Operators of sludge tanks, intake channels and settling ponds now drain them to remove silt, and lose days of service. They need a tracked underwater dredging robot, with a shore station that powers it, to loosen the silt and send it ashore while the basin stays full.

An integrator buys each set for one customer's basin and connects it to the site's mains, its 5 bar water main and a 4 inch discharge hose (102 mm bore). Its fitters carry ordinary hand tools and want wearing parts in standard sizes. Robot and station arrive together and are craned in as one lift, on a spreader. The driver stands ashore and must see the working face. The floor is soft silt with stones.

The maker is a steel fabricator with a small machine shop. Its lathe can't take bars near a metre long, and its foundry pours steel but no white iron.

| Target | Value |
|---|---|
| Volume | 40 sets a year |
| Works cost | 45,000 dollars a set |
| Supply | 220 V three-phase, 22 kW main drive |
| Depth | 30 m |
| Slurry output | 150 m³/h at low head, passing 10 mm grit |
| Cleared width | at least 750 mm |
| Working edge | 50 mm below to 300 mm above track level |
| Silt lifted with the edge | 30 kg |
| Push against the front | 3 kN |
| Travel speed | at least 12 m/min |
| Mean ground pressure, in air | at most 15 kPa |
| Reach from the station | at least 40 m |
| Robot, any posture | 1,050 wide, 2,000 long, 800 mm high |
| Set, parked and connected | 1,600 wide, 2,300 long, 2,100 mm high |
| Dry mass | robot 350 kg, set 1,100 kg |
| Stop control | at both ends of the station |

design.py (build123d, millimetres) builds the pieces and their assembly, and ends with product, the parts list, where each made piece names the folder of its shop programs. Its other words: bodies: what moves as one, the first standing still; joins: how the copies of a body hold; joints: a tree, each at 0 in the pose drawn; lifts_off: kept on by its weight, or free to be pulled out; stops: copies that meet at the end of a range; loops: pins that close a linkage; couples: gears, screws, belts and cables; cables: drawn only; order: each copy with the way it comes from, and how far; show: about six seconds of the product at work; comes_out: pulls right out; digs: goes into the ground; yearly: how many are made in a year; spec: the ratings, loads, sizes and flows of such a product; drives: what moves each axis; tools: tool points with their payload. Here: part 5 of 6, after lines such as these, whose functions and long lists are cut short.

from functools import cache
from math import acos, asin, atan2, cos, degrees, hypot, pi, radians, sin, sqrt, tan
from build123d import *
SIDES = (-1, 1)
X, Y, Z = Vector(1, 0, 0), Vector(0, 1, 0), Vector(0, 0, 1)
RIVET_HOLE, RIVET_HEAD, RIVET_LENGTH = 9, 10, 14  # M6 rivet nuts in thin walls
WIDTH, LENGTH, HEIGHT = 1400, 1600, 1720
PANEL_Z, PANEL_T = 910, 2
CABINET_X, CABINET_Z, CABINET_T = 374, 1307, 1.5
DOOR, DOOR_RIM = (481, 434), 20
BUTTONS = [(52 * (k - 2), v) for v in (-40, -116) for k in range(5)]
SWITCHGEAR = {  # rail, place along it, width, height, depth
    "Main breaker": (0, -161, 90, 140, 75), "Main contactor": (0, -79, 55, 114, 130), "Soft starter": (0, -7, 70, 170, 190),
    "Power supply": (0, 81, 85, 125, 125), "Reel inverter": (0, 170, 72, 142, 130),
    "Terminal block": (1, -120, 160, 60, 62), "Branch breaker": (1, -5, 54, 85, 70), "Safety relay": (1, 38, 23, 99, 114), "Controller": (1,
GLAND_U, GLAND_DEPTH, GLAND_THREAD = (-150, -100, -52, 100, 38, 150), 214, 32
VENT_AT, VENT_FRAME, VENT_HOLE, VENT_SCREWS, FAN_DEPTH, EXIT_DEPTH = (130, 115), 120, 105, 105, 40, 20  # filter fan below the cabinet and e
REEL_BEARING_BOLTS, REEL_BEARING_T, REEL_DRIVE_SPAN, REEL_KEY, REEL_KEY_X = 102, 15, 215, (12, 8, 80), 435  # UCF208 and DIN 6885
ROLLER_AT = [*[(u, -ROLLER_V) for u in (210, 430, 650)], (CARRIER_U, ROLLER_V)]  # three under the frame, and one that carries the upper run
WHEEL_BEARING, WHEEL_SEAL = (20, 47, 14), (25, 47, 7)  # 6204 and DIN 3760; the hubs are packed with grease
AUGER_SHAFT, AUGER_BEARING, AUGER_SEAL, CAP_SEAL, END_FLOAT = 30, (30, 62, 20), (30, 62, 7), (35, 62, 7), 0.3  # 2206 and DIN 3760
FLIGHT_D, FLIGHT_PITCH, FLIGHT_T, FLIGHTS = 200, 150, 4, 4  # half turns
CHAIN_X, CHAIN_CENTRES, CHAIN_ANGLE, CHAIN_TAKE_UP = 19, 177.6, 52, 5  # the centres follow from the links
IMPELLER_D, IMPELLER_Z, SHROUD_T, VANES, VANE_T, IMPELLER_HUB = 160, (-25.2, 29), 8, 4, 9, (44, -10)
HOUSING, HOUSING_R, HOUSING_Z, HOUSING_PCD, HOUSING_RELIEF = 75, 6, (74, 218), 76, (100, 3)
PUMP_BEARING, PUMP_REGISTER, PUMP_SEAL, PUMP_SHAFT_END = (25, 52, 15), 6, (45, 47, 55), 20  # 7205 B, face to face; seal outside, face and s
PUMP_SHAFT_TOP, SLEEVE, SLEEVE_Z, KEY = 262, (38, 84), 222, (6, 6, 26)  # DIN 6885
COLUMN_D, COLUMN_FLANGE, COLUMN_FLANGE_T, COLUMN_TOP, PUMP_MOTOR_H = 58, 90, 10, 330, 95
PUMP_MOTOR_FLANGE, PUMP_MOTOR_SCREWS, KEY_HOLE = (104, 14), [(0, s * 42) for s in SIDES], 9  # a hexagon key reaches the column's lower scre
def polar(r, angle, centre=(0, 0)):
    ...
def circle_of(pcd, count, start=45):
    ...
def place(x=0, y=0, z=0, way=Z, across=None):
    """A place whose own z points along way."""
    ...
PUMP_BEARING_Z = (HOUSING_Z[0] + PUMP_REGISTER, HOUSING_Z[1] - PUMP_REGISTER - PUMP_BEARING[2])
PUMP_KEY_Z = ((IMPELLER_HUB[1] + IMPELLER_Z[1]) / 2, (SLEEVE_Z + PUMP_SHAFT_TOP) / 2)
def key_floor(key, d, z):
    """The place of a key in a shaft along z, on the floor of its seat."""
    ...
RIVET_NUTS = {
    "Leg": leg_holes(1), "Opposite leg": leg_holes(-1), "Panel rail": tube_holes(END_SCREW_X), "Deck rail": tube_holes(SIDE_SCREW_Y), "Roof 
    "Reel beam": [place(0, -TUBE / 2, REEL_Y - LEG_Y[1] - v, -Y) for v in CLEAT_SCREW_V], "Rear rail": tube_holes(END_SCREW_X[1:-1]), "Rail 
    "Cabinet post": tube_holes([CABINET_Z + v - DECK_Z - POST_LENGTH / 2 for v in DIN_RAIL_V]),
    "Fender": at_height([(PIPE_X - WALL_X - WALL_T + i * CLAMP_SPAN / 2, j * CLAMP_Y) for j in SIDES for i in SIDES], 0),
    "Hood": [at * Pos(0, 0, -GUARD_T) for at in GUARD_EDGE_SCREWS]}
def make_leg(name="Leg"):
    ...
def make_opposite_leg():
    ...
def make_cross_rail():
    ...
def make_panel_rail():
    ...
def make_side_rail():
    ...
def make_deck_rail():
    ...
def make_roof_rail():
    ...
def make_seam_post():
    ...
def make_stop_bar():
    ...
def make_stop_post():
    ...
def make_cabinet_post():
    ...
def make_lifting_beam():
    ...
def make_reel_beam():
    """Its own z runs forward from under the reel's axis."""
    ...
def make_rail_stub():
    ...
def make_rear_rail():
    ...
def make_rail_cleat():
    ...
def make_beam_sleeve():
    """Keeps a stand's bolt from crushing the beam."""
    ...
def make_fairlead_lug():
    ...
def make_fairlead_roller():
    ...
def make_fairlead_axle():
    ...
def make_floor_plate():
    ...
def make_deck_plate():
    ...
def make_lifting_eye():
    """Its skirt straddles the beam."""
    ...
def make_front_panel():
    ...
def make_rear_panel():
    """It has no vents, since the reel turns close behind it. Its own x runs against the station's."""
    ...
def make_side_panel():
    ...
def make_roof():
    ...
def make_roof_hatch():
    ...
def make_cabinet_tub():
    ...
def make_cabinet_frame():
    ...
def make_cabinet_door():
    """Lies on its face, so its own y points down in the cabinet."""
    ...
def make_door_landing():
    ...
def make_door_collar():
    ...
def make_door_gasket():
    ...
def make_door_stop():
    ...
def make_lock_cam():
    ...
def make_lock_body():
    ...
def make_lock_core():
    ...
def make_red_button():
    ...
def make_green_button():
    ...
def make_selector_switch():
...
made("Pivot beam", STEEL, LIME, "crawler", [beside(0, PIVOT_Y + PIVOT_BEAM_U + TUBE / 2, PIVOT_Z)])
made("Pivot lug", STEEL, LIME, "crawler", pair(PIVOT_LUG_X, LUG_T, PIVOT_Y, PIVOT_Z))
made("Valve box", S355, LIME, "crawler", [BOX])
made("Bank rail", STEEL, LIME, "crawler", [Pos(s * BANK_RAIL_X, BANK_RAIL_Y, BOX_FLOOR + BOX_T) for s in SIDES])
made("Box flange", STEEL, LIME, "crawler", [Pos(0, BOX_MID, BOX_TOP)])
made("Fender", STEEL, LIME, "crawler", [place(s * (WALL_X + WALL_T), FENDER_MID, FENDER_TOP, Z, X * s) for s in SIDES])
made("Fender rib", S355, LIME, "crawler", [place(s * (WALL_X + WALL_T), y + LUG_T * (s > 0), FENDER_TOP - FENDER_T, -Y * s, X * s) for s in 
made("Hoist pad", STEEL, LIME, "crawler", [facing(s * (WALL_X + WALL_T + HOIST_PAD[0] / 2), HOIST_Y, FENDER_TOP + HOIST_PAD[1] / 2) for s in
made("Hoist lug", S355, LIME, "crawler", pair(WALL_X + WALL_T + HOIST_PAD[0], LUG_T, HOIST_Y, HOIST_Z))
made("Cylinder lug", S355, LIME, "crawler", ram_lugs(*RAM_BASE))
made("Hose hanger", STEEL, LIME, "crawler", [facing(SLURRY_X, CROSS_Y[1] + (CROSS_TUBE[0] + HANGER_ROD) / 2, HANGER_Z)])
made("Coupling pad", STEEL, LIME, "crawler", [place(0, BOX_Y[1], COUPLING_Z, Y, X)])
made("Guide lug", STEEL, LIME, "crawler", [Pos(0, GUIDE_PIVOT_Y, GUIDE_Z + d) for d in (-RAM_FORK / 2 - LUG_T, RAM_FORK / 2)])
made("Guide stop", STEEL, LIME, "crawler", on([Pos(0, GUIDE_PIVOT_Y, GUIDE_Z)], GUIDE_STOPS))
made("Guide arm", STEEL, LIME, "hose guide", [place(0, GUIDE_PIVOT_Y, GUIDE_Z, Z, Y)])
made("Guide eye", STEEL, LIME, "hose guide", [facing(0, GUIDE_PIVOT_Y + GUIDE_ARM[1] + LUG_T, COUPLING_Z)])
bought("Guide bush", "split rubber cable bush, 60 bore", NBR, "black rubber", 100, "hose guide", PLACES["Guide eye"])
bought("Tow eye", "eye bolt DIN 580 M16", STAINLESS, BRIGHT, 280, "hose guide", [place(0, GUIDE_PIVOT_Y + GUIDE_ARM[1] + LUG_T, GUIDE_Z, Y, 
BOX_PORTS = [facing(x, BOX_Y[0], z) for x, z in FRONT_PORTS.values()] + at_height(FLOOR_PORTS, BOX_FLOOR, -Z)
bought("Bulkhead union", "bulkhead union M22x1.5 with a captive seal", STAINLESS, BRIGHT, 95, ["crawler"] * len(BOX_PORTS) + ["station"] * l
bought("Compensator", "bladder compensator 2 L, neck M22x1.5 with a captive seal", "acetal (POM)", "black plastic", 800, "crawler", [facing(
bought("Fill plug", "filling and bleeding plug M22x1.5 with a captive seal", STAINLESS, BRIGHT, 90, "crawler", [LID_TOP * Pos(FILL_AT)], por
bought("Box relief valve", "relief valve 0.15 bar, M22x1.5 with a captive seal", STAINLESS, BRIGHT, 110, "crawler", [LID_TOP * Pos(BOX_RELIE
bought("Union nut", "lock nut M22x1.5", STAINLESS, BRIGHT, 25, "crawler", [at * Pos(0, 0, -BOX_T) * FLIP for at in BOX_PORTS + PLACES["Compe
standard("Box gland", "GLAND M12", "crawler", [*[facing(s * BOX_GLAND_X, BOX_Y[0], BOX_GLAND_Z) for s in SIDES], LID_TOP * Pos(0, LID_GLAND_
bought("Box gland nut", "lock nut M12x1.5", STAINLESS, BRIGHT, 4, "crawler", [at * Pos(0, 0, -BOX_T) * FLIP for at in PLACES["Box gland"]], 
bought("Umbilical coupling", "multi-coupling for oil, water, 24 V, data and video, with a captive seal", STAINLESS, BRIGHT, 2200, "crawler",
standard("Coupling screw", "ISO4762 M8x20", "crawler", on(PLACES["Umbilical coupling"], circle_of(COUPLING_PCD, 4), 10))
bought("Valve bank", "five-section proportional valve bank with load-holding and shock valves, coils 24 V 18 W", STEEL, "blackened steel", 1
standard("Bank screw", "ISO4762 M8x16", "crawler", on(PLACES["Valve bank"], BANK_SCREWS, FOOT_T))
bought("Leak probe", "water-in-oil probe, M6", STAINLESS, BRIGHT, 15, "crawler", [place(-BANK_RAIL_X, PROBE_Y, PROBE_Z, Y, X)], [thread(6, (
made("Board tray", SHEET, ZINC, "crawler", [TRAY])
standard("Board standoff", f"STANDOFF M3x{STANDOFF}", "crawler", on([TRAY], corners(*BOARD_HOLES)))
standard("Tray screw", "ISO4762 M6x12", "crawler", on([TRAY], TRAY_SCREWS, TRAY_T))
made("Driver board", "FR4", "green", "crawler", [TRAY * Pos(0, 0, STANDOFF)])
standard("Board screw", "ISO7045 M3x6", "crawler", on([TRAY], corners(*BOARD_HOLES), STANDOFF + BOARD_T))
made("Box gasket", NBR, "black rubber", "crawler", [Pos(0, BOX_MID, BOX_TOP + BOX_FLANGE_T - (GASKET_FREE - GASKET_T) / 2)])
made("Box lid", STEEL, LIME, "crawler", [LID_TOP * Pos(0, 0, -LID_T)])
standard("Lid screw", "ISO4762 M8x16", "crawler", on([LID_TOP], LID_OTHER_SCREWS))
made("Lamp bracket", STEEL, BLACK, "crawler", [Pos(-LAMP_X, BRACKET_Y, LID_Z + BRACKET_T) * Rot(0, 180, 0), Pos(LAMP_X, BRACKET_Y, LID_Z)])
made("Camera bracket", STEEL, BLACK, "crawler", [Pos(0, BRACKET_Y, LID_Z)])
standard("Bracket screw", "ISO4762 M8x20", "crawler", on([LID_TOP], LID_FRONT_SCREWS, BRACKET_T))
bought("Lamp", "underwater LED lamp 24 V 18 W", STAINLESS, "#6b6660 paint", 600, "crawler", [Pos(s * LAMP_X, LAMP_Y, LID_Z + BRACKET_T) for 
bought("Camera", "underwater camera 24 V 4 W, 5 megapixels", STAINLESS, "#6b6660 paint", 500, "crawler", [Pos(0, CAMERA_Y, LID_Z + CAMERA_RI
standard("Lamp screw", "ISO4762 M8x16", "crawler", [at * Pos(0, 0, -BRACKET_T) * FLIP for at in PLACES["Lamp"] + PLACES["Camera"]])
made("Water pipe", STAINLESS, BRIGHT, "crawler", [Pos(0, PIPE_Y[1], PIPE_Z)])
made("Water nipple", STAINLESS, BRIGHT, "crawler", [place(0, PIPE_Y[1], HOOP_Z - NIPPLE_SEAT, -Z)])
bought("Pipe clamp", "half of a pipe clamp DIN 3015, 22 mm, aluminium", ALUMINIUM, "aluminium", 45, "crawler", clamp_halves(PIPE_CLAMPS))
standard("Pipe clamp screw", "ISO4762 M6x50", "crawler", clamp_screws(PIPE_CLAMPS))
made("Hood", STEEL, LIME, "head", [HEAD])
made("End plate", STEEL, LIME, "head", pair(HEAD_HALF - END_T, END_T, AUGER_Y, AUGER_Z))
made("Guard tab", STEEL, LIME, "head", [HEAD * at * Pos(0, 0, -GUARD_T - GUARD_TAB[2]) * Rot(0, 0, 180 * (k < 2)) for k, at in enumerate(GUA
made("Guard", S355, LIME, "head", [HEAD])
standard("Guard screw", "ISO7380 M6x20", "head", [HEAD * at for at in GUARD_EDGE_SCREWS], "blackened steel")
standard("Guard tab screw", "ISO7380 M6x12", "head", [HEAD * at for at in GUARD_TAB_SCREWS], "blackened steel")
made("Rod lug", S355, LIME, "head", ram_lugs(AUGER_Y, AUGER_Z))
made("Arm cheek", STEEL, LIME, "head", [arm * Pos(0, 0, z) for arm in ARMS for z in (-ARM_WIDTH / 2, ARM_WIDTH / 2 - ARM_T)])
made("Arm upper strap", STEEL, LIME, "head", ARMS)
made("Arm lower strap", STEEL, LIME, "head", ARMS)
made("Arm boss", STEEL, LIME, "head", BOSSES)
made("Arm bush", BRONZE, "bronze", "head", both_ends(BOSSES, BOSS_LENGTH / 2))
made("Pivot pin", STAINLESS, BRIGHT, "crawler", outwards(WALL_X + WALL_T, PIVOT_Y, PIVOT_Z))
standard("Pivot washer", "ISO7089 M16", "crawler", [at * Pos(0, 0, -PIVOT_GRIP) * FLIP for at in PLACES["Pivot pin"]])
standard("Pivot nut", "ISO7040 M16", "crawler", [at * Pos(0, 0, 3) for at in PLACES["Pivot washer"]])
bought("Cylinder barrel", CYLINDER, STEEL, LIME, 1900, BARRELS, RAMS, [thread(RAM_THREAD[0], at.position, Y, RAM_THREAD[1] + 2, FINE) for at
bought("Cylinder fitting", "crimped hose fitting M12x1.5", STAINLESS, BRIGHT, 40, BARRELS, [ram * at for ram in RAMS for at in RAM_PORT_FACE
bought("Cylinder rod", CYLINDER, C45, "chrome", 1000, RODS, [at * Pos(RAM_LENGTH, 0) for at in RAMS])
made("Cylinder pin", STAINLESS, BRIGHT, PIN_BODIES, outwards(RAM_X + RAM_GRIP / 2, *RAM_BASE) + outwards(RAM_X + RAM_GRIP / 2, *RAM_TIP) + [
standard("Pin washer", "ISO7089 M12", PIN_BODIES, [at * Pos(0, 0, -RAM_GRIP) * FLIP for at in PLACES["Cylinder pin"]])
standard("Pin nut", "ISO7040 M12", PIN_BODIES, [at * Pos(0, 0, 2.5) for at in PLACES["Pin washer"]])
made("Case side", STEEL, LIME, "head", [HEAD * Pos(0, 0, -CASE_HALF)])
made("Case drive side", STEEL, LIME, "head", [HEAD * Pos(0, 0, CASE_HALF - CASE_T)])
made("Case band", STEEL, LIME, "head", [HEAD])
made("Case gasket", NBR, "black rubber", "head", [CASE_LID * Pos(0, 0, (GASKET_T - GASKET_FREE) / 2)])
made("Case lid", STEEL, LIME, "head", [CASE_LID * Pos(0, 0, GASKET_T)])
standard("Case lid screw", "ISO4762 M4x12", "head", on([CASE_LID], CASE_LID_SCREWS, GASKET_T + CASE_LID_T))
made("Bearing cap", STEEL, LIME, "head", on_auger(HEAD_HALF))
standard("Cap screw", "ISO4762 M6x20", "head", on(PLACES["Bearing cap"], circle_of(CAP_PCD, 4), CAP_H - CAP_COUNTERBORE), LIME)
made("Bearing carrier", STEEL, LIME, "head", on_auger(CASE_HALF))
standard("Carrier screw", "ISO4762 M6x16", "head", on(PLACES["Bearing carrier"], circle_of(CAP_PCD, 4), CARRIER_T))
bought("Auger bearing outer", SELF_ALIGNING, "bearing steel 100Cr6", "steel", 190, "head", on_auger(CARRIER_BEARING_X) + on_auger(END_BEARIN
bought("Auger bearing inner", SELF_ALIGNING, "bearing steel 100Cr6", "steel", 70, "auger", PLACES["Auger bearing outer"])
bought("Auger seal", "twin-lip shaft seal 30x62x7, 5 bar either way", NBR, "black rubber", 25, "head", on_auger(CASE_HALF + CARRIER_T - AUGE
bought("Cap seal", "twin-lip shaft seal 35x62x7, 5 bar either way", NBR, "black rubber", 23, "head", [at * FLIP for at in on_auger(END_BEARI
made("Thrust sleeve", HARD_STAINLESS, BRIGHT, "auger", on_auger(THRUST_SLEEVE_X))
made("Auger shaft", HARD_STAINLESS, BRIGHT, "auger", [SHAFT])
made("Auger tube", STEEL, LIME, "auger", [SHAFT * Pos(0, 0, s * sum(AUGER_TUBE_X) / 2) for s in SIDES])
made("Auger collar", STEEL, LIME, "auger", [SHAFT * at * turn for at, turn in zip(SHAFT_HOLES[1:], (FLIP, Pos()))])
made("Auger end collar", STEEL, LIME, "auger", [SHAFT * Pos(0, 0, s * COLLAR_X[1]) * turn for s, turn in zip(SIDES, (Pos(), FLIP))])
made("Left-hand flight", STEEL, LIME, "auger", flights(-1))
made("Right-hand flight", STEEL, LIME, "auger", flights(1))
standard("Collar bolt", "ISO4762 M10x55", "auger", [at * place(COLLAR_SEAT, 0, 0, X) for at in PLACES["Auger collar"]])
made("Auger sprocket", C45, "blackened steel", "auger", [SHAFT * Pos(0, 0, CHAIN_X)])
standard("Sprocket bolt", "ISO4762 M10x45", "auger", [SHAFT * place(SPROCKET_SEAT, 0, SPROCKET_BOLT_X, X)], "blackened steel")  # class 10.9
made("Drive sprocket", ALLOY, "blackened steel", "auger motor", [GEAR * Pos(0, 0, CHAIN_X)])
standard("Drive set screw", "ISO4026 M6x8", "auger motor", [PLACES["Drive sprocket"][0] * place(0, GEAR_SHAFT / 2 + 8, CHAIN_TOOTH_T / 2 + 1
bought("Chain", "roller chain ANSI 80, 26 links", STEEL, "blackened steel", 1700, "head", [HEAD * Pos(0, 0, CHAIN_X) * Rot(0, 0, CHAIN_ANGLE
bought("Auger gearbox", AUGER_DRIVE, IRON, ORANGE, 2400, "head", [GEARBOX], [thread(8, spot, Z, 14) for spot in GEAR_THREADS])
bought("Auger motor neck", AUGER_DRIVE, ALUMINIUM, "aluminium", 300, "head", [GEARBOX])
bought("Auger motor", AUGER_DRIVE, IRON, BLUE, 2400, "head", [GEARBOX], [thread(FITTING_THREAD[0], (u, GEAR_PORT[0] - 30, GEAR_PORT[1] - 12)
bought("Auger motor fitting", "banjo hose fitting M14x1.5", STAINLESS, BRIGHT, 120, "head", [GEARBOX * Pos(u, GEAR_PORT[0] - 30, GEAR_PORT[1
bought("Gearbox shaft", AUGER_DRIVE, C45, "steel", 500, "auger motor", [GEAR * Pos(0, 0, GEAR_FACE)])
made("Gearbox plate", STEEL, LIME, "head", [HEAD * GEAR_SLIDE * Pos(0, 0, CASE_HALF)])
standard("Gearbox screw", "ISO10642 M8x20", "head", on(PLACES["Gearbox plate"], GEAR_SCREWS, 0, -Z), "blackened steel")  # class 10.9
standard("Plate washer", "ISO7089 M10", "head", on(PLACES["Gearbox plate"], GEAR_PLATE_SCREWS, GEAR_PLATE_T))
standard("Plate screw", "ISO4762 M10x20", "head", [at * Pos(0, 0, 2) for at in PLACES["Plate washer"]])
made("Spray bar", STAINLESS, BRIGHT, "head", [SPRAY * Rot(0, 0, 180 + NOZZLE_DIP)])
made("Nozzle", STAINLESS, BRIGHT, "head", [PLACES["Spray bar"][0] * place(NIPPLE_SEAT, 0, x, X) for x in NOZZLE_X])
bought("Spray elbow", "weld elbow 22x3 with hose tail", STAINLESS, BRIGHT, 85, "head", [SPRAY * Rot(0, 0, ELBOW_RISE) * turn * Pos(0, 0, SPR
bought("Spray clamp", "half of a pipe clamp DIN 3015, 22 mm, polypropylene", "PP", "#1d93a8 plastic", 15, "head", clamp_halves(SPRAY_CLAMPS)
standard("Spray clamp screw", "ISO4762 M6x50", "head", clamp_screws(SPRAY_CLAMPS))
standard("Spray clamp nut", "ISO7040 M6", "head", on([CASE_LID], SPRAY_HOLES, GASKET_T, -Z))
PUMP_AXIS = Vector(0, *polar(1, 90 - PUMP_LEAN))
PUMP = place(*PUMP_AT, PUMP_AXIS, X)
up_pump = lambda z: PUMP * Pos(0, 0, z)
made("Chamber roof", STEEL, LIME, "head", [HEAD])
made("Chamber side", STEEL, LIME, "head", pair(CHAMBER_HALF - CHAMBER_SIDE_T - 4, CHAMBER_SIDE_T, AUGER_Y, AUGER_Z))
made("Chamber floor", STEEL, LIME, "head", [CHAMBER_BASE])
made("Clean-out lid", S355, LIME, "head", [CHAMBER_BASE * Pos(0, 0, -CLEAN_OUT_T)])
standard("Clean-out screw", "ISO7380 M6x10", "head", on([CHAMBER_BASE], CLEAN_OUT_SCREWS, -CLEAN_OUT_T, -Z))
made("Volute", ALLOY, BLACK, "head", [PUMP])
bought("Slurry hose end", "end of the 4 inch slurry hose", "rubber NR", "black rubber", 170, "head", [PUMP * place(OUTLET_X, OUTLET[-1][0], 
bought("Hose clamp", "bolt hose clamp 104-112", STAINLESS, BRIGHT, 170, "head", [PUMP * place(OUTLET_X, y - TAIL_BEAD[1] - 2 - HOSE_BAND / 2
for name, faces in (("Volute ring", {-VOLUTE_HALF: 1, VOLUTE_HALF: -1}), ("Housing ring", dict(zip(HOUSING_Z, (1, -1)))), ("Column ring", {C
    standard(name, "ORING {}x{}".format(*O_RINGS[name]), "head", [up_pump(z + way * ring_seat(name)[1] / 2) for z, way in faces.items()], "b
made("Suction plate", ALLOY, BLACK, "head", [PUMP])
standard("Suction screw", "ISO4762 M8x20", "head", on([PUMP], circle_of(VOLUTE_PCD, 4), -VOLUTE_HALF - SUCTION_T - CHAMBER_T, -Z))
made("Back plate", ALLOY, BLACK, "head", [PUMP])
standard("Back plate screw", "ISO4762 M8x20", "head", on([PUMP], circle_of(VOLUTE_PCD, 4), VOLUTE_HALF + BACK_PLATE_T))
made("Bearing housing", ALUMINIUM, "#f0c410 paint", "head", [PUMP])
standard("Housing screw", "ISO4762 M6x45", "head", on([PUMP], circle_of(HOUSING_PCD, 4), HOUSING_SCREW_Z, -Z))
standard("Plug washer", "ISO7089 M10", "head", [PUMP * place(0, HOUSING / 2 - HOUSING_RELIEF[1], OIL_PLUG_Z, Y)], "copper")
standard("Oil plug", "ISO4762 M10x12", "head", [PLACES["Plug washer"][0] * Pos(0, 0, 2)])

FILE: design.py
made("Motor column", ALUMINIUM, IRON_GREY, "head", [PUMP])
standard("Column screw", "ISO4762 M6x20", "head", on([PUMP], circle_of(HOUSING_PCD, 4), HOUSING_Z[1] + COLUMN_FLANGE_T))
PISTON_MOTOR, FACE_SEAL = "hydraulic piston motor 18 cm3, 16 MPa, 2800 rpm, with elbows", "mechanical face seal 25 mm, silicon carbide"
bought("Pump motor", PISTON_MOTOR, IRON, "#3a3430 paint", 3800, "head", [up_pump(COLUMN_TOP)])
standard("Pump motor screw", "ISO4762 M8x25", "head", on(PLACES["Pump motor"], PUMP_MOTOR_SCREWS, PUMP_MOTOR_FLANGE[1]))
bought("Pump motor shaft", PISTON_MOTOR, C45, "steel", 800, "impeller", [up_pump(COLUMN_TOP)])
made("Pump shaft", STAINLESS, BRIGHT, "impeller", [PUMP])
ANGULAR_CONTACT = "angular-contact ball bearing 7205 B"
bought("Pump bearing outer", ANGULAR_CONTACT, "bearing steel 100Cr6", "steel", 90, "head", [up_pump(z) for z in PUMP_BEARING_Z])
bought("Pump bearing inner", ANGULAR_CONTACT, "bearing steel 100Cr6", "steel", 45, "impeller", PLACES["Pump bearing outer"])
bought("Seal seat", FACE_SEAL, STAINLESS, BRIGHT, 35, "head", [PUMP])
bought("Seal head", FACE_SEAL, STAINLESS, BRIGHT, 70, "impeller", [PUMP])
bought("Pump key", "parallel key DIN 6885 6x6x26", STAINLESS, BRIGHT, 7, "impeller", [PUMP * key_floor(KEY, PUMP_SHAFT_END, z) for z in PUMP_KEY_Z])
made("Impeller", ALLOY, BLACK, "impeller", [PUMP])
made("Impeller washer", STAINLESS, BRIGHT, "impeller", [up_pump(IMPELLER_HUB[1]) * FLIP])
bought("Lock washer", "wedge-lock washer pair M8", STAINLESS, BRIGHT, 2, "impeller", [PLACES["Impeller washer"][0] * Pos(0, 0, 4)])
standard("Impeller screw", "ISO4762 M8x25", "impeller", [PLACES["Lock washer"][0] * Pos(0, 0, 2.5)])
made("Coupling sleeve", C45, "blackened steel", "impeller", [up_pump(SLEEVE_Z)])
standard("Sleeve set screw", "ISO4026 M6x8", "impeller", [PUMP * place(0, PUMP_SHAFT_END / 2 + 8, SLEEVE_Z + SLEEVE_SCREW_Z, Y)], "blackened steel")

# Rivet nuts in the thin walls
RIVETED = [(copy, at * hole) for name, holes in RIVET_NUTS.items() for copy, at in zip(copies(name), PLACES[name]) for hole in holes]
bought("Rivet nut", "blind rivet nut M6, small countersunk head", STAINLESS, BRIGHT, 4, [next(body for body, held in BODIES.items() if copy in held) for copy, _ in RIVETED],
       [at for _, at in RIVETED], [thread(6, (0, 0, -5), -Z, RIVET_LENGTH - 5)])


def rivet_nuts(*names):
    return [k for k, (copy, _) in enumerate(RIVETED, 1) if copy.rpartition("-")[0] in names]


def placed(name, piece=None):
    piece = piece or make_fastener(PIECES[name]["bought"])
    return [at * piece for at in PLACES[name]]


if __name__ == "__main__":
    assembly = Compound(children=[
        *placed("Leg", make_leg()),  # Leg
        *placed("Opposite leg", make_opposite_leg()),  # Opposite leg
        *placed("Cross rail", make_cross_rail()),  # Cross rail
        *placed("Panel rail", make_panel_rail()),  # Panel rail
        *placed("Side rail", make_side_rail()),  # Side rail
        *placed("Deck rail", make_deck_rail()),  # Deck rail
        *placed("Roof rail", make_roof_rail()),  # Roof rail
        *placed("Seam post", make_seam_post()),  # Seam post
        *placed("Floor plate", make_floor_plate()),  # Floor plate
        *placed("Stop bar", make_stop_bar()),  # Stop bar
        *placed("Stop post", make_stop_post()),  # Stop post
        *placed("Deck plate", make_deck_plate()),  # Deck plate
        *placed("Reel beam", make_reel_beam()),  # Reel beam
        *placed("Rail stub", make_rail_stub()),  # Rail stub
        *placed("Rear rail", make_rear_rail()),  # Rear rail
        *placed("Rail cleat", make_rail_cleat()),  # Rail cleat
        *placed("Cleat screw"),  # Cleat screw
        *placed("Beam sleeve", make_beam_sleeve()),  # Beam sleeve
        *placed("Fairlead lug", make_fairlead_lug()),  # Fairlead lug
        *placed("Cabinet post", make_cabinet_post()),  # Cabinet post
        *placed("Lifting beam", make_lifting_beam()),  # Lifting beam
        *placed("Lifting eye", make_lifting_eye()),  # Lifting eye
        *placed("Front panel", make_front_panel()),  # Front panel
        *placed("Rear panel", make_rear_panel()),  # Rear panel
        *placed("Side panel", make_side_panel()),  # Side panel
        *placed("Roof", make_roof()),  # Roof
        *placed("Panel screw"),  # Panel screw
        *placed("Roof hatch", make_roof_hatch()),  # Roof hatch
        *placed("Hatch nut"),  # Hatch nut
        *placed("Hatch screw"),  # Hatch screw
        *placed("Cabinet tub", make_cabinet_tub()),  # Cabinet tub
        *placed("Cabinet frame", make_cabinet_frame()),  # Cabinet frame
        *placed("Door stop", make_door_stop()),  # Door stop
        *placed("Door landing", make_door_landing()),  # Door landing
        *placed("Door collar", make_door_collar()),  # Door collar
        *placed("Cabinet door", make_cabinet_door()),  # Cabinet door
        *placed("Door gasket", make_door_gasket()),  # Door gasket
        *placed("Hinge nut"),  # Hinge nut
        *placed("Hinge screw"),  # Hinge screw
        *placed("Hinge washer"),  # Hinge washer
        *placed("Lock body", make_lock_body()),  # Lock body
        *placed("Lock core", make_lock_core()),  # Lock core
        *placed("Lock cam", make_lock_cam()),  # Lock cam
        *placed("Cam screw"),  # Cam screw
        *placed("Red button", make_red_button()),  # Red button
        *placed("Green button", make_green_button()),  # Green button
        *placed("Selector switch", make_selector_switch()),  # Selector switch
        *placed("Legend holder", make_legend_holder()),  # Legend holder
        *placed("Emergency stop", make_emergency_stop()),  # Emergency stop
        *placed("Button nut", make_button_nut()),  # Button nut
        *placed("Cabinet gland", make_cabinet_gland()),  # Cabinet gland
        *placed("Water inlet", make_water_inlet()),  # Water inlet
        *placed("Gland nut", make_gland_nut()),  # Gland nut
        *placed("Cabinet fan", make_vent(FAN_DEPTH, 44)),  # Cabinet fan
        *placed("Exit filter", make_vent(EXIT_DEPTH)),  # Exit filter
        *placed("Vent screw"),  # Vent screw
        *placed("DIN rail", make_din_rail()),  # DIN rail
        *placed("Rail screw"),  # Rail screw
        *placed("Main breaker", make_switchgear("Main breaker")),  # Main breaker
        *placed("Main contactor", make_switchgear("Main contactor")),  # Main contactor
        *placed("Soft starter", make_switchgear("Soft starter")),  # Soft starter
        *placed("Power supply", make_switchgear("Power supply")),  # Power supply
        *placed("Reel inverter", make_switchgear("Reel inverter")),  # Reel inverter
        *placed("Terminal block", make_switchgear("Terminal block")),  # Terminal block
        *placed("Branch breaker", make_switchgear("Branch breaker")),  # Branch breaker
        *placed("Safety relay", make_switchgear("Safety relay")),  # Safety relay
        *placed("Controller", make_switchgear("Controller")),  # Controller
        *placed("Mains inlet", make_mains_inlet()),  # Mains inlet
        *placed("Inlet screw"),  # Inlet screw
        *placed("Inlet nut"),  # Inlet nut
        *placed("Earth stud", make_earth_stud()),  # Earth stud
        *placed("Earth lug", make_earth_lug()),  # Earth lug
        *placed("Earth nut"),  # Earth nut
        *placed("Tank base", make_tank_base()),  # Tank base
        *placed("Tank front wall", make_tank_front_wall()),  # Tank front wall
        *placed("Tank rear wall", make_tank_rear_wall()),  # Tank rear wall
        *placed("Tank top", make_tank_top()),  # Tank top
        *placed("Tank socket", make_tank_socket()),  # Tank socket
        *placed("Sight glass", make_sight_glass()),  # Sight glass
        *placed("Drain plug", make_drain_plug()),  # Drain plug
        *placed("Suction fitting", make_suction_fitting()),  # Suction fitting
        *placed("Breather", make_breather()),  # Breather
        *placed("Return filter", make_return_filter()),  # Return filter
        *placed("Filter screw"),  # Filter screw
        *placed("Tank gasket", make_tank_gasket()),  # Tank gasket
        *placed("Tank cover", make_tank_cover()),  # Tank cover
        *placed("Tank cover screw"),  # Tank cover screw
        *placed("Level switch", make_level_switch()),  # Level switch
        *placed("Tank screw"),  # Tank screw
        *placed("Foot screw"),  # Foot screw
        *placed("Deck nut"),  # Deck nut
        *placed("Motor mount", make_motor_mount()),  # Motor mount
        *placed("Mount screw"),  # Mount screw
        *placed("Electric motor", make_electric_motor()),  # Electric motor
        *placed("Motor screw"),  # Motor screw
        *placed("Oil pump", make_oil_pump()),  # Oil pump
        *placed("Electric motor rotor", make_electric_motor_rotor()),  # Electric motor rotor
        *placed("Oil pump shaft", make_oil_pump_shaft()),  # Oil pump shaft
        *placed("Bell screw"),  # Bell screw
        *placed("Oil cooler", make_oil_cooler()),  # Oil cooler
        *placed("Relief valve", make_relief_valve()),  # Relief valve
        *placed("Reel stand", make_reel_stand()),  # Reel stand
        *placed("Bearing pad", make_bearing_pad()),  # Bearing pad
        *placed("Reel axle", make_reel_axle()),  # Reel axle
        *placed("Reel flange", make_reel_flange()),  # Reel flange
        *placed("Reel drum", make_reel_drum()),  # Reel drum
        *placed("Stand bolt"),  # Stand bolt
        *placed("Stand nut"),  # Stand nut
        *placed("Reel bearing", make_reel_bearing()),  # Reel bearing
        *placed("Reel bearing ring", make_reel_bearing_ring()),  # Reel bearing ring
        *placed("Reel bearing screw"),  # Reel bearing screw
        *placed("Reel gearmotor", make_reel_gearmotor()),  # Reel gearmotor
        *placed("Reel gearmotor output", make_reel_gearmotor_output()),  # Reel gearmotor output
        *placed("Reel key", make_key(REEL_KEY)),  # Reel key
        *placed("Rotary union", make_rotary_union()),  # Rotary union
        *placed("Rotary union rotor", make_rotary_union_rotor()),  # Rotary union rotor
        *placed("Reel coupling", make_reel_coupling()),  # Reel coupling
        *placed("Reel coupling screw"),  # Reel coupling screw
        *placed("Reel drive screw"),  # Reel drive screw
        *placed("Reel set screw"),  # Reel set screw
        *placed("Reel guard", make_reel_guard()),  # Reel guard
        *placed("Fairlead axle", make_fairlead_axle()),  # Fairlead axle
        *placed("Fairlead roller", make_fairlead_roller()),  # Fairlead roller
        *placed("Fairlead screw"),  # Fairlead screw
        *placed("Inner cheek", make_inner_cheek()),  # Inner cheek
        *placed("Outer cheek", make_outer_cheek()),  # Outer cheek
        *placed("Track beam", make_track_beam()),  # Track beam
        *placed("Tension anchor", make_tension_anchor()),  # Tension anchor
        *placed("Yoke bar", make_yoke_bar()),  # Yoke bar
        *placed("Yoke plate", make_yoke_plate()),  # Yoke plate
        *placed("Tension rod"),  # Tension rod
        *placed("Tension nut"),  # Tension nut
        *placed("Idler hub", make_idler_hub()),  # Idler hub
        *placed("Idler disc", make_idler_disc()),  # Idler disc
        *placed("Idler screw"),  # Idler screw
        *placed("Track roller", make_track_roller()),  # Track roller
        *placed("Wheel axle", make_wheel_axle()),  # Wheel axle
        *placed("Wheel bearing inner", make_inner_ring(WHEEL_BEARING)),  # Wheel bearing inner
        *placed("Wheel bearing outer", make_outer_ring(WHEEL_BEARING)),  # Wheel bearing outer
        *placed("Wheel seal", make_lip_seal(WHEEL_SEAL)),  # Wheel seal
        *placed("Seal sleeve", make_seal_sleeve()),  # Seal sleeve
        *placed("Axle screw"),  # Axle screw
        *placed("Travel motor", make_travel_motor()),  # Travel motor
        *placed("Travel motor hub", make_travel_motor_hub()),  # Travel motor hub
        *placed("Travel motor screw"),  # Travel motor screw
        *placed("Sprocket", make_sprocket()),  # Sprocket
        *placed("Sprocket screw"),  # Sprocket screw
        *placed("Track", make_track()),  # Track
        *placed("Side plate", make_side_plate()),  # Side plate
        *placed("Side plate spacer", make_side_plate_spacer()),  # Side plate spacer
        *placed("Side plate screw"),  # Side plate screw
        *placed("Cross tube", make_cross_tube()),  # Cross tube
        *placed("Motor gusset", make_motor_gusset()),  # Motor gusset
        *placed("Hull wall", make_hull_wall()),  # Hull wall
        *placed("Pivot beam", make_pivot_beam()),  # Pivot beam
        *placed("Pivot lug", make_pivot_lug()),  # Pivot lug
        *placed("Valve box", make_valve_box()),  # Valve box
        *placed("Bank rail", make_bank_rail()),  # Bank rail
        *placed("Box flange", make_box_flange()),  # Box flange
        *placed("Fender", make_fender()),  # Fender
        *placed("Fender rib", make_fender_rib()),  # Fender rib
        *placed("Hoist pad", make_hoist_pad()),  # Hoist pad
        *placed("Hoist lug", make_hoist_lug()),  # Hoist lug
        *placed("Cylinder lug", make_cylinder_lug()),  # Cylinder lug
        *placed("Hose hanger", make_hose_hanger()),  # Hose hanger
        *placed("Coupling pad", make_coupling_pad()),  # Coupling pad
        *placed("Guide lug", make_guide_lug()),  # Guide lug
        *placed("Guide stop", make_guide_stop()),  # Guide stop
        *placed("Guide arm", make_guide_arm()),  # Guide arm
        *placed("Guide eye", make_guide_eye()),  # Guide eye
        *placed("Guide bush", make_guide_bush()),  # Guide bush
        *placed("Tow eye", make_tow_eye()),  # Tow eye
        *placed("Bulkhead union", make_bulkhead_union()),  # Bulkhead union
        *placed("Compensator", make_compensator()),  # Compensator
        *placed("Fill plug", make_fill_plug()),  # Fill plug
        *placed("Box relief valve", make_box_relief_valve()),  # Box relief valve
        *placed("Union nut", make_union_nut()),  # Union nut
        *placed("Box gland", make_box_gland()),  # Box gland
        *placed("Box gland nut", make_box_gland_nut()),  # Box gland nut
        *placed("Umbilical coupling", make_umbilical_coupling()),  # Umbilical coupling
        *placed("Coupling screw"),  # Coupling screw
        *placed("Valve bank", make_valve_bank()),  # Valve bank
        *placed("Bank screw"),  # Bank screw
        *placed("Leak probe", make_leak_probe()),  # Leak probe
        *placed("Board tray", make_board_tray()),  # Board tray
        *placed("Board standoff", make_board_standoff()),  # Board standoff
        *placed("Tray screw"),  # Tray screw
        *placed("Driver board", make_driver_board()),  # Driver board
        *placed("Board screw"),  # Board screw
        *placed("Box gasket", make_box_gasket()),  # Box gasket
        *placed("Box lid", make_box_lid()),  # Box lid
        *placed("Lid screw"),  # Lid screw
        *placed("Lamp bracket", make_lamp_bracket()),  # Lamp bracket
        *placed("Camera bracket", make_camera_bracket()),  # Camera bracket
        *placed("Bracket screw"),  # Bracket screw
        *placed("Lamp", make_lamp()),  # Lamp
        *placed("Camera", make_camera()),  # Camera
        *placed("Lamp screw"),  # Lamp screw
        *placed("Water pipe", make_water_pipe()),  # Water pipe
        *placed("Water nipple", make_water_nipple()),  # Water nipple
        *placed("Pipe clamp", make_pipe_clamp()),  # Pipe clamp
        *placed("Pipe clamp screw"),  # Pipe clamp screw
        *placed("Hood", make_hood()),  # Hood
        *placed("End plate", make_end_plate()),  # End plate
        *placed("Guard tab", make_guard_tab()),  # Guard tab
        *placed("Guard", make_guard()),  # Guard
        *placed("Guard screw"),  # Guard screw
        *placed("Guard tab screw"),  # Guard tab screw
        *placed("Rod lug", make_rod_lug()),  # Rod lug
        *placed("Arm cheek", make_arm_cheek()),  # Arm cheek
        *placed("Arm upper strap", make_arm_upper_strap()),  # Arm upper strap
        *placed("Arm lower strap", make_arm_lower_strap()),  # Arm lower strap
        *placed("Arm boss", make_arm_boss()),  # Arm boss
        *placed("Arm bush", make_arm_bush()),  # Arm bush
        *placed("Pivot pin", make_pivot_pin()),  # Pivot pin
        *placed("Pivot washer"),  # Pivot washer
        *placed("Pivot nut"),  # Pivot nut
        *placed("Cylinder barrel", make_cylinder_barrel()),  # Cylinder barrel
        *placed("Cylinder fitting", make_cylinder_fitting()),  # Cylinder fitting
        *placed("Cylinder rod", make_cylinder_rod()),  # Cylinder rod
        *placed("Cylinder pin", make_cylinder_pin()),  # Cylinder pin
        *placed("Pin washer"),  # Pin washer
        *placed("Pin nut"),  # Pin nut
        *placed("Case side", make_case_side()),  # Case side
        *placed("Case drive side", make_case_drive_side()),  # Case drive side
        *placed("Case band", make_case_band()),  # Case band
        *placed("Case gasket", make_case_gasket()),  # Case gasket
        *placed("Case lid", make_case_lid()),  # Case lid
        *placed("Case lid screw"),  # Case lid screw
        *placed("Bearing cap", make_bearing_cap()),  # Bearing cap
        *placed("Cap screw"),  # Cap screw
        *placed("Bearing carrier", make_bearing_carrier()),  # Bearing carrier
        *placed("Carrier screw"),  # Carrier screw
        *placed("Auger bearing outer", make_outer_ring(AUGER_BEARING)),  # Auger bearing outer
        *placed("Auger bearing inner", make_inner_ring(AUGER_BEARING)),  # Auger bearing inner
        *placed("Auger seal", make_lip_seal(AUGER_SEAL)),  # Auger seal
        *placed("Cap seal", make_lip_seal(CAP_SEAL)),  # Cap seal
        *placed("Thrust sleeve", make_thrust_sleeve()),  # Thrust sleeve
        *placed("Auger shaft", make_auger_shaft()),  # Auger shaft
        *placed("Auger tube", make_auger_tube()),  # Auger tube
        *placed("Auger collar", make_auger_collar()),  # Auger collar
        *placed("Auger end collar", make_auger_end_collar()),  # Auger end collar
        *placed("Left-hand flight", make_left_hand_flight()),  # Left-hand flight
        *placed("Right-hand flight", make_right_hand_flight()),  # Right-hand flight
        *placed("Collar bolt"),  # Collar bolt
        *placed("Auger sprocket", make_auger_sprocket()),  # Auger sprocket
        *placed("Sprocket bolt"),  # Sprocket bolt
        *placed("Drive sprocket", make_drive_sprocket()),  # Drive sprocket
        *placed("Drive set screw"),  # Drive set screw
        *placed("Chain", make_chain()),  # Chain
        *placed("Auger gearbox", make_auger_gearbox()),  # Auger gearbox
        *placed("Auger motor neck", make_auger_motor_neck()),  # Auger motor neck
        *placed("Auger motor", make_auger_motor()),  # Auger motor
        *placed("Auger motor fitting", make_auger_motor_fitting()),  # Auger motor fitting
        *placed("Gearbox shaft", make_gearbox_shaft()),  # Gearbox shaft
        *placed("Gearbox plate", make_gearbox_plate()),  # Gearbox plate
        *placed("Gearbox screw"),  # Gearbox screw
        *placed("Plate washer"),  # Plate washer
        *placed("Plate screw"),  # Plate screw
        *placed("Spray bar", make_spray_bar()),  # Spray bar
        *placed("Nozzle", make_nozzle()),  # Nozzle
        *placed("Spray elbow", make_spray_elbow()),  # Spray elbow
        *placed("Spray clamp", make_spray_clamp()),  # Spray clamp
        *placed("Spray clamp screw"),  # Spray clamp screw
        *placed("Spray clamp nut"),  # Spray clamp nut
        *placed("Chamber roof", make_chamber_roof()),  # Chamber roof
        *placed("Chamber side", make_chamber_side()),  # Chamber side
        *placed("Chamber floor", make_chamber_floor()),  # Chamber floor
        *placed("Clean-out lid", make_clean_out_lid()),  # Clean-out lid
        *placed("Clean-out screw"),  # Clean-out screw
        *placed("Volute", make_volute()),  # Volute
        *placed("Slurry hose end", make_slurry_hose_end()),  # Slurry hose end
        *placed("Hose clamp", make_hose_clamp()),  # Hose clamp
        *placed("Volute ring", make_o_ring("Volute ring")),  # Volute ring
        *placed("Housing ring", make_o_ring("Housing ring")),  # Housing ring
        *placed("Column ring", make_o_ring("Column ring")),  # Column ring
        *placed("Suction plate", make_suction_plate()),  # Suction plate
        *placed("Suction screw"),  # Suction screw
        *placed("Back plate", make_back_plate()),  # Back plate
        *placed("Back plate screw"),  # Back plate screw
        *placed("Bearing housing", make_bearing_housing()),  # Bearing housing
        *placed("Housing screw"),  # Housing screw
        *placed("Plug washer"),  # Plug washer
        *placed("Oil plug"),  # Oil plug
        *placed("Motor column", make_motor_column()),  # Motor column
        *placed("Column screw"),  # Column screw
        *placed("Pump motor", make_pump_motor()),  # Pump motor
        *placed("Pump motor screw"),  # Pump motor screw
        *placed("Pump motor shaft", make_pump_motor_shaft()),  # Pump motor shaft
        *placed("Pump shaft", make_pump_shaft()),  # Pump shaft
        *placed("Pump bearing outer", make_outer_ring(PUMP_BEARING)),  # Pump bearing outer
        *placed("Pump bearing inner", make_inner_ring(PUMP_BEARING)),  # Pump bearing inner
        *placed("Seal seat", make_seal_seat()),  # Seal seat
        *placed("Seal head", make_seal_head()),  # Seal head
        *placed("Pump key", make_key(KEY)),  # Pump key
        *placed("Impeller", make_impeller()),  # Impeller
        *placed("Impeller washer", make_impeller_washer()),  # Impeller washer
        *placed("Lock washer", make_lock_washer()),  # Lock washer
        *placed("Impeller screw"),  # Impeller screw
        *placed("Coupling sleeve", make_coupling_sleeve()),  # Coupling sleeve
        *placed("Sleeve set screw"),  # Sleeve set screw
        *placed("Rivet nut", make_rivet_nut()),  # Rivet nut
    ])


# What holds the pieces together

def join(how, first, second, *pairs):
    """Joins by copy numbers; without them the copies of first are shared out among those of second."""
    a, b = len(PLACES[first]), len(PLACES[second])
    pairs = pairs or [(k * a // max(a, b) + 1, k * b // max(a, b) + 1) for k in range(max(a, b))]
    return [[f"{first}-{i}", f"{second}-{j}", how] for i, j in pairs]


def weld(*names):
    """MIG on steel, TIG on stainless and on the cabinet."""
    return join("weld", *names)


# Screws without a lock nut go in with threadlocker, and bearing caps, carriers, the gearbox and its plate on flange sealant; neither is listed
JOINS = [
    *weld("Leg", "Cross rail", (1, 1), (2, 2)), *weld("Opposite leg", "Cross rail", (1, 1), (2, 2)),
    *weld("Leg", "Side rail", (1, 2), (2, 1)), *weld("Opposite leg", "Side rail", (1, 1), (2, 2)),
    *[j for leg in ("Leg", "Opposite leg") for j in weld(leg, "Panel rail", (1, 1), (1, 2), (2, 3))], *weld("Leg", "Rail stub", (2, 1)), *weld("Opposite leg", "Rail stub", (2, 2)),
    *[j for rail in ("Deck rail", "Roof rail") for j in weld("Leg", rail, (1, 2), (2, 1)) + weld("Opposite leg", rail) + weld("Seam post", rail)],
    *weld("Cross rail", "Side rail", (3, 1), (3, 2), (4, 1), (4, 2)), *weld("Cross rail", "Deck rail", (5, 1), (5, 2), (6, 1), (6, 2)),
    *weld("Lifting beam", "Roof rail", (1, 1), (1, 2), (2, 1), (2, 2)), *weld("Lifting eye", "Lifting beam"),
    *weld("Floor plate", "Side rail", (1, 1), (1, 2)), *weld("Floor plate", "Cross rail", (1, 1), (1, 2), (1, 3), (1, 4)), *weld("Stop post", "Floor plate"), *weld("Stop bar", "Stop post"),
    *weld("Deck plate", "Cross rail", (1, 5), (1, 6)), *weld("Deck plate", "Panel rail", (1, 1)), *weld("Cabinet post", "Deck plate"),
    *weld("Reel beam", "Cross rail", (1, 6), (2, 6)), *weld("Reel beam", "Rail stub"), *weld("Rail cleat", "Rear rail"), *weld("Reel guard", "Reel beam"), *weld("Reel guard", "Deck rail"),
    *weld("Fairlead lug", "Cross rail", (1, 6), (2, 6)), *weld("Fairlead lug", "Rear rail", (3, 1), (4, 1)), *weld("Beam sleeve", "Reel beam"), *weld("Bearing pad", "Reel stand"),
    *weld("Cabinet frame", "Cabinet tub"), *weld("Door stop", "Cabinet tub"), *weld("Door landing", "Cabinet tub"), *weld("Door collar", "Door landing"), *join("glue", "Door gasket", "Cabinet door"),

    # Nuts, studs and standoffs that are pressed into sheet clinch it into their undercut, which isn't drawn
    *join("press", "Hinge nut", "Cabinet tub"), *join("press", "Hatch nut", "Roof"), *[[stud, f"{sheet}-1", "press"] for stud, sheet in zip(copies("Earth stud"), EARTHED)], *join("press", "Board standoff", "Board tray"),
    *[[nut, wall, "crimp"] for nut, (wall, _) in zip(copies("Rivet nut"), RIVETED)],
    *[j for name, unit in SWITCHGEAR.items() for j in join("snap", name, "DIN rail", (1, unit[0] + 1))],
    *[j for wall in SOCKETS for j in weld(wall, "Tank base") + weld(wall, "Tank top")], *weld("Tank front wall", "Tank rear wall"),
    *weld("Tank socket", "Tank front wall", (1, 1), (2, 1)), *weld("Tank socket", "Tank rear wall", (3, 1)),
    *weld("Reel flange", "Reel axle"), *weld("Reel flange", "Reel drum"),

    *[j for cheek in ("Inner cheek", "Outer cheek") for j in weld("Track beam", cheek) + weld("Tension anchor", cheek)],
    *weld("Cross tube", "Inner cheek", (1, 1), (1, 2), (2, 1), (2, 2)), *weld("Cross tube", "Hull wall", (1, 1), (1, 2), (2, 1), (2, 2)),
    *weld("Motor gusset", "Inner cheek"), *weld("Motor gusset", "Cross tube", (1, 2), (2, 2)),
    *weld("Pivot beam", "Hull wall"), *weld("Pivot lug", "Pivot beam"), *weld("Valve box", "Hull wall"), *weld("Bank rail", "Valve box"),
    *weld("Box flange", "Valve box"), *weld("Box flange", "Hull wall"), *weld("Fender", "Hull wall"), *weld("Fender rib", "Fender"), *weld("Fender rib", "Hull wall"),
    *weld("Cylinder lug", "Fender rib", (1, 1), (2, 1), (3, 3), (4, 3)), *weld("Hose hanger", "Cross tube", (1, 2)),
    *weld("Hoist pad", "Hull wall"), *weld("Hoist pad", "Fender"), *weld("Hoist lug", "Hoist pad"), *weld("Hoist lug", "Fender"),
    *weld("Coupling pad", "Valve box"), *weld("Guide lug", "Valve box"), *weld("Guide stop", "Guide lug", (1, 1), (1, 2), (2, 1), (2, 2)), *weld("Guide eye", "Guide arm"), *weld("Yoke bar", "Yoke plate"),
    # The inner rings are a light push fit, clamped between the axle's shoulder and the sleeve
    *join("press", "Wheel bearing inner", "Wheel axle"), *join("glue", "Seal sleeve", "Wheel axle"),
    *[j for name in ("Wheel bearing outer", "Wheel seal") for j in join("press", name, "Idler hub", *[(k + 1, k // 2 + 1) for k in range(4)]) + join("press", name, "Track roller", *[(k + 5, k // 2 + 1) for k in range(2 * len(ROLLERS))])],
    *weld("Water nipple", "Water pipe"), *join("clamp", "Pipe clamp", "Water pipe"),

    *weld("End plate", "Hood"), *weld("Guard tab", "End plate"), *weld("Rod lug", "Hood"), *weld("Arm cheek", "Hood"),
    *weld("Arm cheek", "Arm upper strap"), *weld("Arm cheek", "Arm lower strap"), *weld("Arm cheek", "Arm boss"), *join("press", "Arm bush", "Arm boss"),
    *[j for side in ("Case side", "Case drive side") for j in weld(side, "Case band") + weld(side, "Hood")],
    *weld("Chamber side", "Hood"), *weld("Chamber side", "Chamber roof"), *weld("Chamber side", "Chamber floor"), *weld("Chamber floor", "Hood"), *weld("Chamber roof", "Chamber floor"),
    *weld("Auger collar", "Auger tube"), *weld("Auger end collar", "Auger tube"), *weld("Left-hand flight", "Auger tube", *[(k + 1, 1) for k in range(FLIGHTS)]), *weld("Right-hand flight", "Auger tube", *[(k + 1, 2) for k in range(FLIGHTS)]),
    *join("press", "Auger bearing outer", "Bearing carrier", (1, 1), (2, 2)), *join("press", "Auger bearing outer", "Bearing cap", (3, 1), (4, 2)),
    *join("press", "Auger seal", "Bearing carrier"), *join("press", "Cap seal", "Bearing cap"), *join("glue", "Thrust sleeve", "Auger shaft"),
    # The shaft slides through these rings by hand. Medium-strength retaining compound, with activator, keeps them from creeping:
    # it is wicked into the middle pair through the open chain case, and spread on the shaft's ends before the caps go on
    *join("glue", "Auger bearing inner", "Auger shaft"),
    *weld("Nozzle", "Spray bar"), *weld("Spray elbow", "Spray bar"), *join("clamp", "Spray clamp", "Spray bar"), *join("press", "Slurry hose end", "Volute"), *join("clamp", "Hose clamp", "Slurry hose end"),
    *join("press", "Pump bearing outer", "Bearing housing"), *join("press", "Pump bearing inner", "Pump shaft"),
    # The face seal's halves grip by their own rubber cup and bellows, and its spring holds both on their shoulders
    *join("press", "Seal seat", "Back plate"), *join("press", "Seal head", "Pump shaft"),
]


# Order of assembly

def put(names, way=None, travel=100, **more):
    return [{"put": names if isinstance(names, list) else [names], **({"from": list(way), "travel": travel} if way else {}), **more}]


def each(name, *numbers, way=Z, travel=100):
    """Copies that come one after the other from the same way."""
    return [step for copy in copies(name, *numbers) for step in put(copy, way, travel)]

def fit(name, *numbers, travel=50, way=Z):
    """Copies that come along their own axis; those from the same way share a step."""
    steps = {}
    for copy in copies(name, *numbers):
        at = PLACES[name][int(copy.rpartition("-")[2]) - 1]
        steps.setdefault(tuple(round(v, 5) for v in (at * Pos(way)).position - at.position), []).append(copy)
    return [step for towards, names in steps.items() for step in put(names, Vector(towards), travel)]


def one_by_one(name, *numbers, travel=50):
    return [step for k in numbers or range(1, len(PLACES[name]) + 1) for step in fit(name, k, travel=travel)]


def group(name, steps, way=None, travel=100, **more):
    return [{"group": name, "steps": steps}] + put("@" + name, way, travel, **more)


def both(first, second, k):
    return copies(first, k) + copies(second, k)


def wheel(k, hub):
    """Bearings, axle, seals and sleeves go into an idler or roller."""
    way, ends = (-X if k == 1 else X), (2 * k - 1, 2 * k)
    rings = [both("Wheel bearing inner", "Wheel bearing outer", n) for n in ends]
    return hub + put(rings[0], way, 30) + put(f"Wheel axle-{k}", -way, 80) + put(rings[1], -way, 40) + fit("Wheel seal", *ends, travel=20) + fit("Seal sleeve", *ends, travel=20)


def track_frame(k):
    out = X * SIDES[k - 1]
    return group(f"track frame {k}", put(f"Inner cheek-{k}") + put(f"Track beam-{k}", out) + put(f"Tension anchor-{k}", out) + put(f"Outer cheek-{k}", out), out)


def track_unit(k):
    out, six = X * SIDES[k - 1], range(6 * k - 5, 6 * k + 1)
    yoke = put(f"Yoke plate-{k}") + put(copies("Yoke bar", 2 * k - 1, 2 * k), -Y) + put(f"Tension rod-{k}", Y, 30) + put(f"Tension nut-{k}", Y, 80)
    idler = put(f"Idler hub-{k}") + put(f"Idler disc-{k}", out) + fit("Idler screw", *range(4 * k - 3, 4 * k + 1))
    return [*group(f"yoke {k}", yoke, -Y, 400), *put(f"Tension nut-{k + 2}", Y, 45), *group(f"idler {k}", wheel(k, idler), -Y, 300), *fit("Axle screw", 2 * k - 1, 2 * k, travel=25),
            *[step for n, (_, v) in enumerate(ROLLER_AT, len(ROLLER_AT) * (k - 1) + 1)
              for step in group(f"roller {n}", wheel(n + 2, put(f"Track roller-{n}")), Z if v > 0 else -Z) + fit("Axle screw", 2 * n + 3, 2 * n + 4, travel=25)],
            *put(both("Travel motor", "Travel motor hub", k), out, 150), *one_by_one("Travel motor screw", *six, travel=110), *put(f"Sprocket-{k}", out), *fit("Sprocket screw", *six),
            *put(f"Track-{k}", in_place="wound")]  # the endless track is levered on with the idler slid back


def arm(k):
    steps = put(f"Arm cheek-{2 * k - 1}") + put(f"Arm upper strap-{k}", X) + put(f"Arm lower strap-{k}", X) + put(f"Arm cheek-{2 * k}", X) + put(f"Arm boss-{k}", X)
    return group(f"arm {k}", steps, UP_CASE, 100)


def auger_half(k, flight):
    steps = put(f"Auger tube-{k}") + fit("Auger collar", k, way=-Z) + fit("Auger end collar", k, way=-Z) + [step for n in range(FLIGHTS) for step in fit(flight, n + 1, way=X, travel=120)]
    return group(f"auger half {k}", steps, Vector(0, -1, 0.12).normalized(), 300)


def bearing_in(housing, seal, k, n, way):
    return put(f"{housing}-{k}") + put(both("Auger bearing inner", "Auger bearing outer", n), way, 40) + put(f"{seal}-{k}", way, 20)


def earth(k):
    return fit("Earth stud", k, way=-Z, travel=20) + fit("Earth lug", k, travel=20) + fit("Earth nut", k, travel=20)


def pin(kind, washer, nut, k):
    return fit(kind, k, travel=120) + fit(washer, k, travel=29) + fit(nut, k, travel=27)


UP_CASE = Vector(0, *polar(1, CHAIN_ANGLE))
FRAME_STEPS = [
    *put("Cross rail-1"), *put("Leg-1", X), *put("Opposite leg-1", -X), *put(copies("Side rail", 1, 2), Y), *put(["Leg-2", "Opposite leg-2"], Y), *put(copies("Cross rail", 2, 3, 4), Z),
    *put("Floor plate-1", Z, HEIGHT), *put(copies("Stop post"), Z), *put("Stop bar-1", Z), *put("Panel rail-1", Z), *put(copies("Deck rail"), Z), *put(copies("Cross rail", 5, 6), Z), *put(copies("Reel beam"), Z), *put(copies("Rail stub"), Z), *fit("Beam sleeve", travel=60),
    *put(copies("Fairlead lug", 1, 2), -Z), *put(copies("Reel guard"), -Z), *put("Deck plate-1", Z), *put(copies("Cabinet post"), Z), *put(copies("Seam post"), Z), *put(copies("Roof rail"), Z), *put(copies("Panel rail", 2, 3), Z),
    *put(copies("Lifting beam"), Z), *put(copies("Lifting eye"), Z),
    *fit("Rivet nut", *rivet_nuts("Leg", "Opposite leg", "Panel rail", "Deck rail", "Roof rail", "Reel beam", "Rail stub", "Cabinet post"), travel=20), *earth(3)]
POWER_STEPS = [
    *put(copies("Motor mount"), Z), *fit("Mount screw", travel=80),
    *group("motor and pump", put(both("Electric motor", "Electric motor rotor", 1)) + put(both("Oil pump", "Oil pump shaft", 1), -X, 150) + fit("Bell screw", travel=35), path=[[0, 0, 10], [0, 1400, 0]]), *one_by_one("Motor screw", travel=40),
    *group("tank", [*put("Tank base-1"), *each("Tank front wall"), *each("Tank rear wall"), *put("Tank top-1", Z), *fit("Tank socket"), *fit("Sight glass"), *fit("Drain plug"), *fit("Suction fitting"),
                    *fit("Breather"), *fit("Bulkhead union", len(BOX_PORTS) + 1, len(BOX_PORTS) + 2), *fit("Level switch", travel=250), *fit("Return filter", travel=260), *fit("Filter screw"),
                    *fit("Tank gasket"), *fit("Tank cover"), *fit("Tank cover screw")], -Y, 500),
    *fit("Tank screw"), *put("Relief valve-1", path=[[0, 0, 5], [0, 1000, 0]]), *put("Oil cooler-1", Z), *one_by_one("Foot screw"), *fit("Deck nut")]
REEL_STEPS = [
    *group("reel", [
        *put("Reel drum-1"), *fit("Reel flange", 1, way=-Z), *fit("Reel flange", 2), *put("Reel axle-1", X, 1000), *fit("Reel key"), *put("Reel coupling-1", path=[[70, 0, 0], [0, 250, 0]]), *fit("Reel coupling screw"),
        *put(["Reel gearmotor-1", "Reel gearmotor output-1"], X, 250), *put(["Rotary union-1", "Rotary union rotor-1"], -X, 250), *fit("Reel set screw", 3, travel=60),
        *[step for k, s in enumerate(SIDES, 1) for step in group(f"stand {k}", put(f"Reel stand-{k}") + fit("Bearing pad", k), X * s)], *fit("Reel drive screw"),
        *put(both("Reel bearing", "Reel bearing ring", 1), -X), *put(both("Reel bearing", "Reel bearing ring", 2), X),
        *fit("Reel bearing screw"), *fit("Reel set screw", 1, 2)], path=[[0, 0, 4], [0, 900, 0]]), *fit("Stand bolt", travel=80), *fit("Stand nut"),
    *group("rear rail", put("Rear rail-1") + fit("Rail cleat") + put(copies("Fairlead lug", 3, 4), -Z) + fit("Rivet nut", *rivet_nuts("Rear rail"), travel=20), Y), *fit("Cleat screw"),
    *put(both("Fairlead axle", "Fairlead roller", 1), -Z), *put(both("Fairlead axle", "Fairlead roller", 2), -Z), *one_by_one("Fairlead screw", 1, 3, 4, travel=25), *put("Fairlead screw-2", path=[[25, 0, 0], [0, 0, 80], [0, 900, 0]])]
DOOR_STEPS = [
    *put("Cabinet door-1"), *earth(2), *put("Door gasket-1", Y), *fit("Legend holder"), *fit("Emergency stop", 2), *fit("Red button"), *fit("Green button"), *fit("Selector switch"), *put(["Lock body-1", "Lock core-1"], -Y),
    *fit("Button nut", *range(1, len(BUTTONS) + 2)), *put("Lock cam-1", Y), *fit("Cam screw")]
CABINET_STEPS = [
    *group("cabinet", [*put("Cabinet tub-1"), *put("Door landing-1", -Y), *each("Door collar", way=-Y), *put("Door stop-1", -Y), *put("Cabinet frame-1", -Y),
                       *fit("Hinge nut"), *earth(1), *fit("Cabinet gland"), *fit("Gland nut", *range(1, len(GLAND_U) + 1), travel=20),
                       *fit("Cabinet fan"), *put(copies("Vent screw", 1, 2, 3, 4), path=[[0, 0, 80], [0, -300, 0]]),
                       *fit("Exit filter"), *put(copies("Vent screw", 5, 6, 7, 8), path=[[0, 0, -80], [0, -300, 0]])], -Y, 300),
    *put(copies("DIN rail"), -Y, 300), *fit("Rail screw"), *put([f"{name}-1" for name in SWITCHGEAR], -Y, 300),
    *group("door", DOOR_STEPS, turn={"at": [CABINET_X + DOOR[0] / 2, DOOR_RIM - PANEL_T, CABINET_Z], "axis": [0, 0, 1], "angle": 2.7}, path=[[-10.5, -0.5, 0], [0, -150, 0]]), *put(copies("Hinge washer"), -Y, 30), *fit("Hinge screw", travel=40)]
PANEL_STEPS = [
    *fit("Side panel", 1, 3), *fit("Side panel", 2, 4), *fit("Front panel"),
    *group("rear panel", [*put("Rear panel-1"), *earth(4), *fit("Water inlet"), *fit("Gland nut", len(GLAND_U) + 1), *fit("Mains inlet"), *fit("Inlet screw"), *fit("Inlet nut"),
                          *fit("Emergency stop", 1), *fit("Button nut", len(BUTTONS) + 2)], Y),
    *group("roof", put("Roof-1") + fit("Hatch nut"), Z, 200), *fit("Panel screw"), *fit("Roof hatch"), *fit("Hatch screw")]
HULL_STEPS = [
    *put("Valve box-1"), *put(copies("Bank rail"), Z), *put("Hull wall-1", -X), *put("Pivot beam-1", X), *put("Hull wall-2", X), *put(copies("Pivot lug"), -Y), *put("Box flange-1", Z), *put(copies("Guide lug"), Y), *put(copies("Guide stop"), -Z),
    *put(copies("Cross tube"), X, 700), *put("Hose hanger-1", -Z), *fit("Coupling pad"),
    *[step for k, s in enumerate(SIDES, 1) for step in group(f"fender {k}", put(f"Fender-{k}") + put(copies("Fender rib", 2 * k - 1, 2 * k), -Z) + put(copies("Cylinder lug", 2 * k - 1, 2 * k), -Y), X * s)],
    *put("Hoist pad-1", -X), *put("Hoist pad-2", X), *put(copies("Hoist lug"), Z), *track_frame(1), *track_frame(2), *put(copies("Motor gusset"), Y, 300), *fit("Rivet nut", *rivet_nuts("Fender"), travel=20)]
BOX_STEPS = [
    *fit("Bulkhead union", *range(1, len(BOX_PORTS) + 1), travel=30), *put(copies("Compensator"), path=[[0, -25, 0], [0, 0, 250]]), *fit("Union nut", *range(1, len(BOX_PORTS) + 3), travel=30),
    *fit("Box gland", 1, 2, travel=20), *fit("Box gland nut", 1, 2, travel=20), *fit("Umbilical coupling"), *fit("Coupling screw"),
    *group("hose guide", put("Guide arm-1") + put("Guide eye-1", Y) + put("Guide bush-1", Y) + fit("Tow eye"), Y, 150), *pin("Cylinder pin", "Pin washer", "Pin nut", 5), *put("Valve bank-1", Z, 250), *fit("Bank screw", travel=18), *put("Leak probe-1", path=[[0, 14, 0], [0, 0, 250]]),
    *group("board", put("Board tray-1") + put(copies("Board standoff"), -Z) + put("Driver board-1", Z) + fit("Board screw"), Z, 250), *fit("Tray screw"),
    *put("Box gasket-1", Z), *group("lid", [*put("Box lid-1"), *fit("Fill plug"), *fit("Box relief valve"), *fit("Union nut", len(BOX_PORTS) + 3, len(BOX_PORTS) + 4), *fit("Box gland", 3), *fit("Box gland nut", 3)], Z), *fit("Lid screw"),
    *put(copies("Pipe clamp", 1, 2, 3, 4), Z), *group("water pipe", put("Water pipe-1") + fit("Water nipple"), Z), *put(copies("Pipe clamp", 5, 6, 7, 8), Z, 25), *fit("Pipe clamp screw")]
PUMP_STEPS = [
    *put("Bearing housing-1"), *group("pump shaft", put("Pump shaft-1") + put(both("Pump bearing inner", "Pump bearing outer", 1), -PUMP_AXIS), -PUMP_AXIS, 250),
    *put("Housing ring-1", -PUMP_AXIS, 120), *put("Back plate-1", -PUMP_AXIS), *fit("Housing screw", travel=70), *put(both("Pump bearing inner", "Pump bearing outer", 2), PUMP_AXIS),
    *put(["Seal seat-1", "Seal head-1"], -PUMP_AXIS), *fit("Pump key", travel=10), *put("Impeller-1", -PUMP_AXIS), *fit("Impeller washer"), *fit("Lock washer"), *fit("Impeller screw"),
    *put("Coupling sleeve-1", PUMP_AXIS), *fit("Sleeve set screw"), *fit("Housing ring", 2, travel=120), *put("Motor column-1", PUMP_AXIS, 120), *one_by_one("Column screw", travel=25),
    *fit("Column ring"), *put(["Pump motor-1", "Pump motor shaft-1"], PUMP_AXIS), *fit("Pump motor screw", travel=100), *fit("Plug washer"), *fit("Oil plug"),
    *group("volute", put("Volute-1") + fit("Volute ring", 2), -PUMP_AXIS), *fit("Back plate screw"), *fit("Volute ring", 1, way=-Z), *put("Suction plate-1", -PUMP_AXIS),
    *fit("Slurry hose end", way=-Z, travel=100), *fit("Hose clamp", way=-Z, travel=100)]
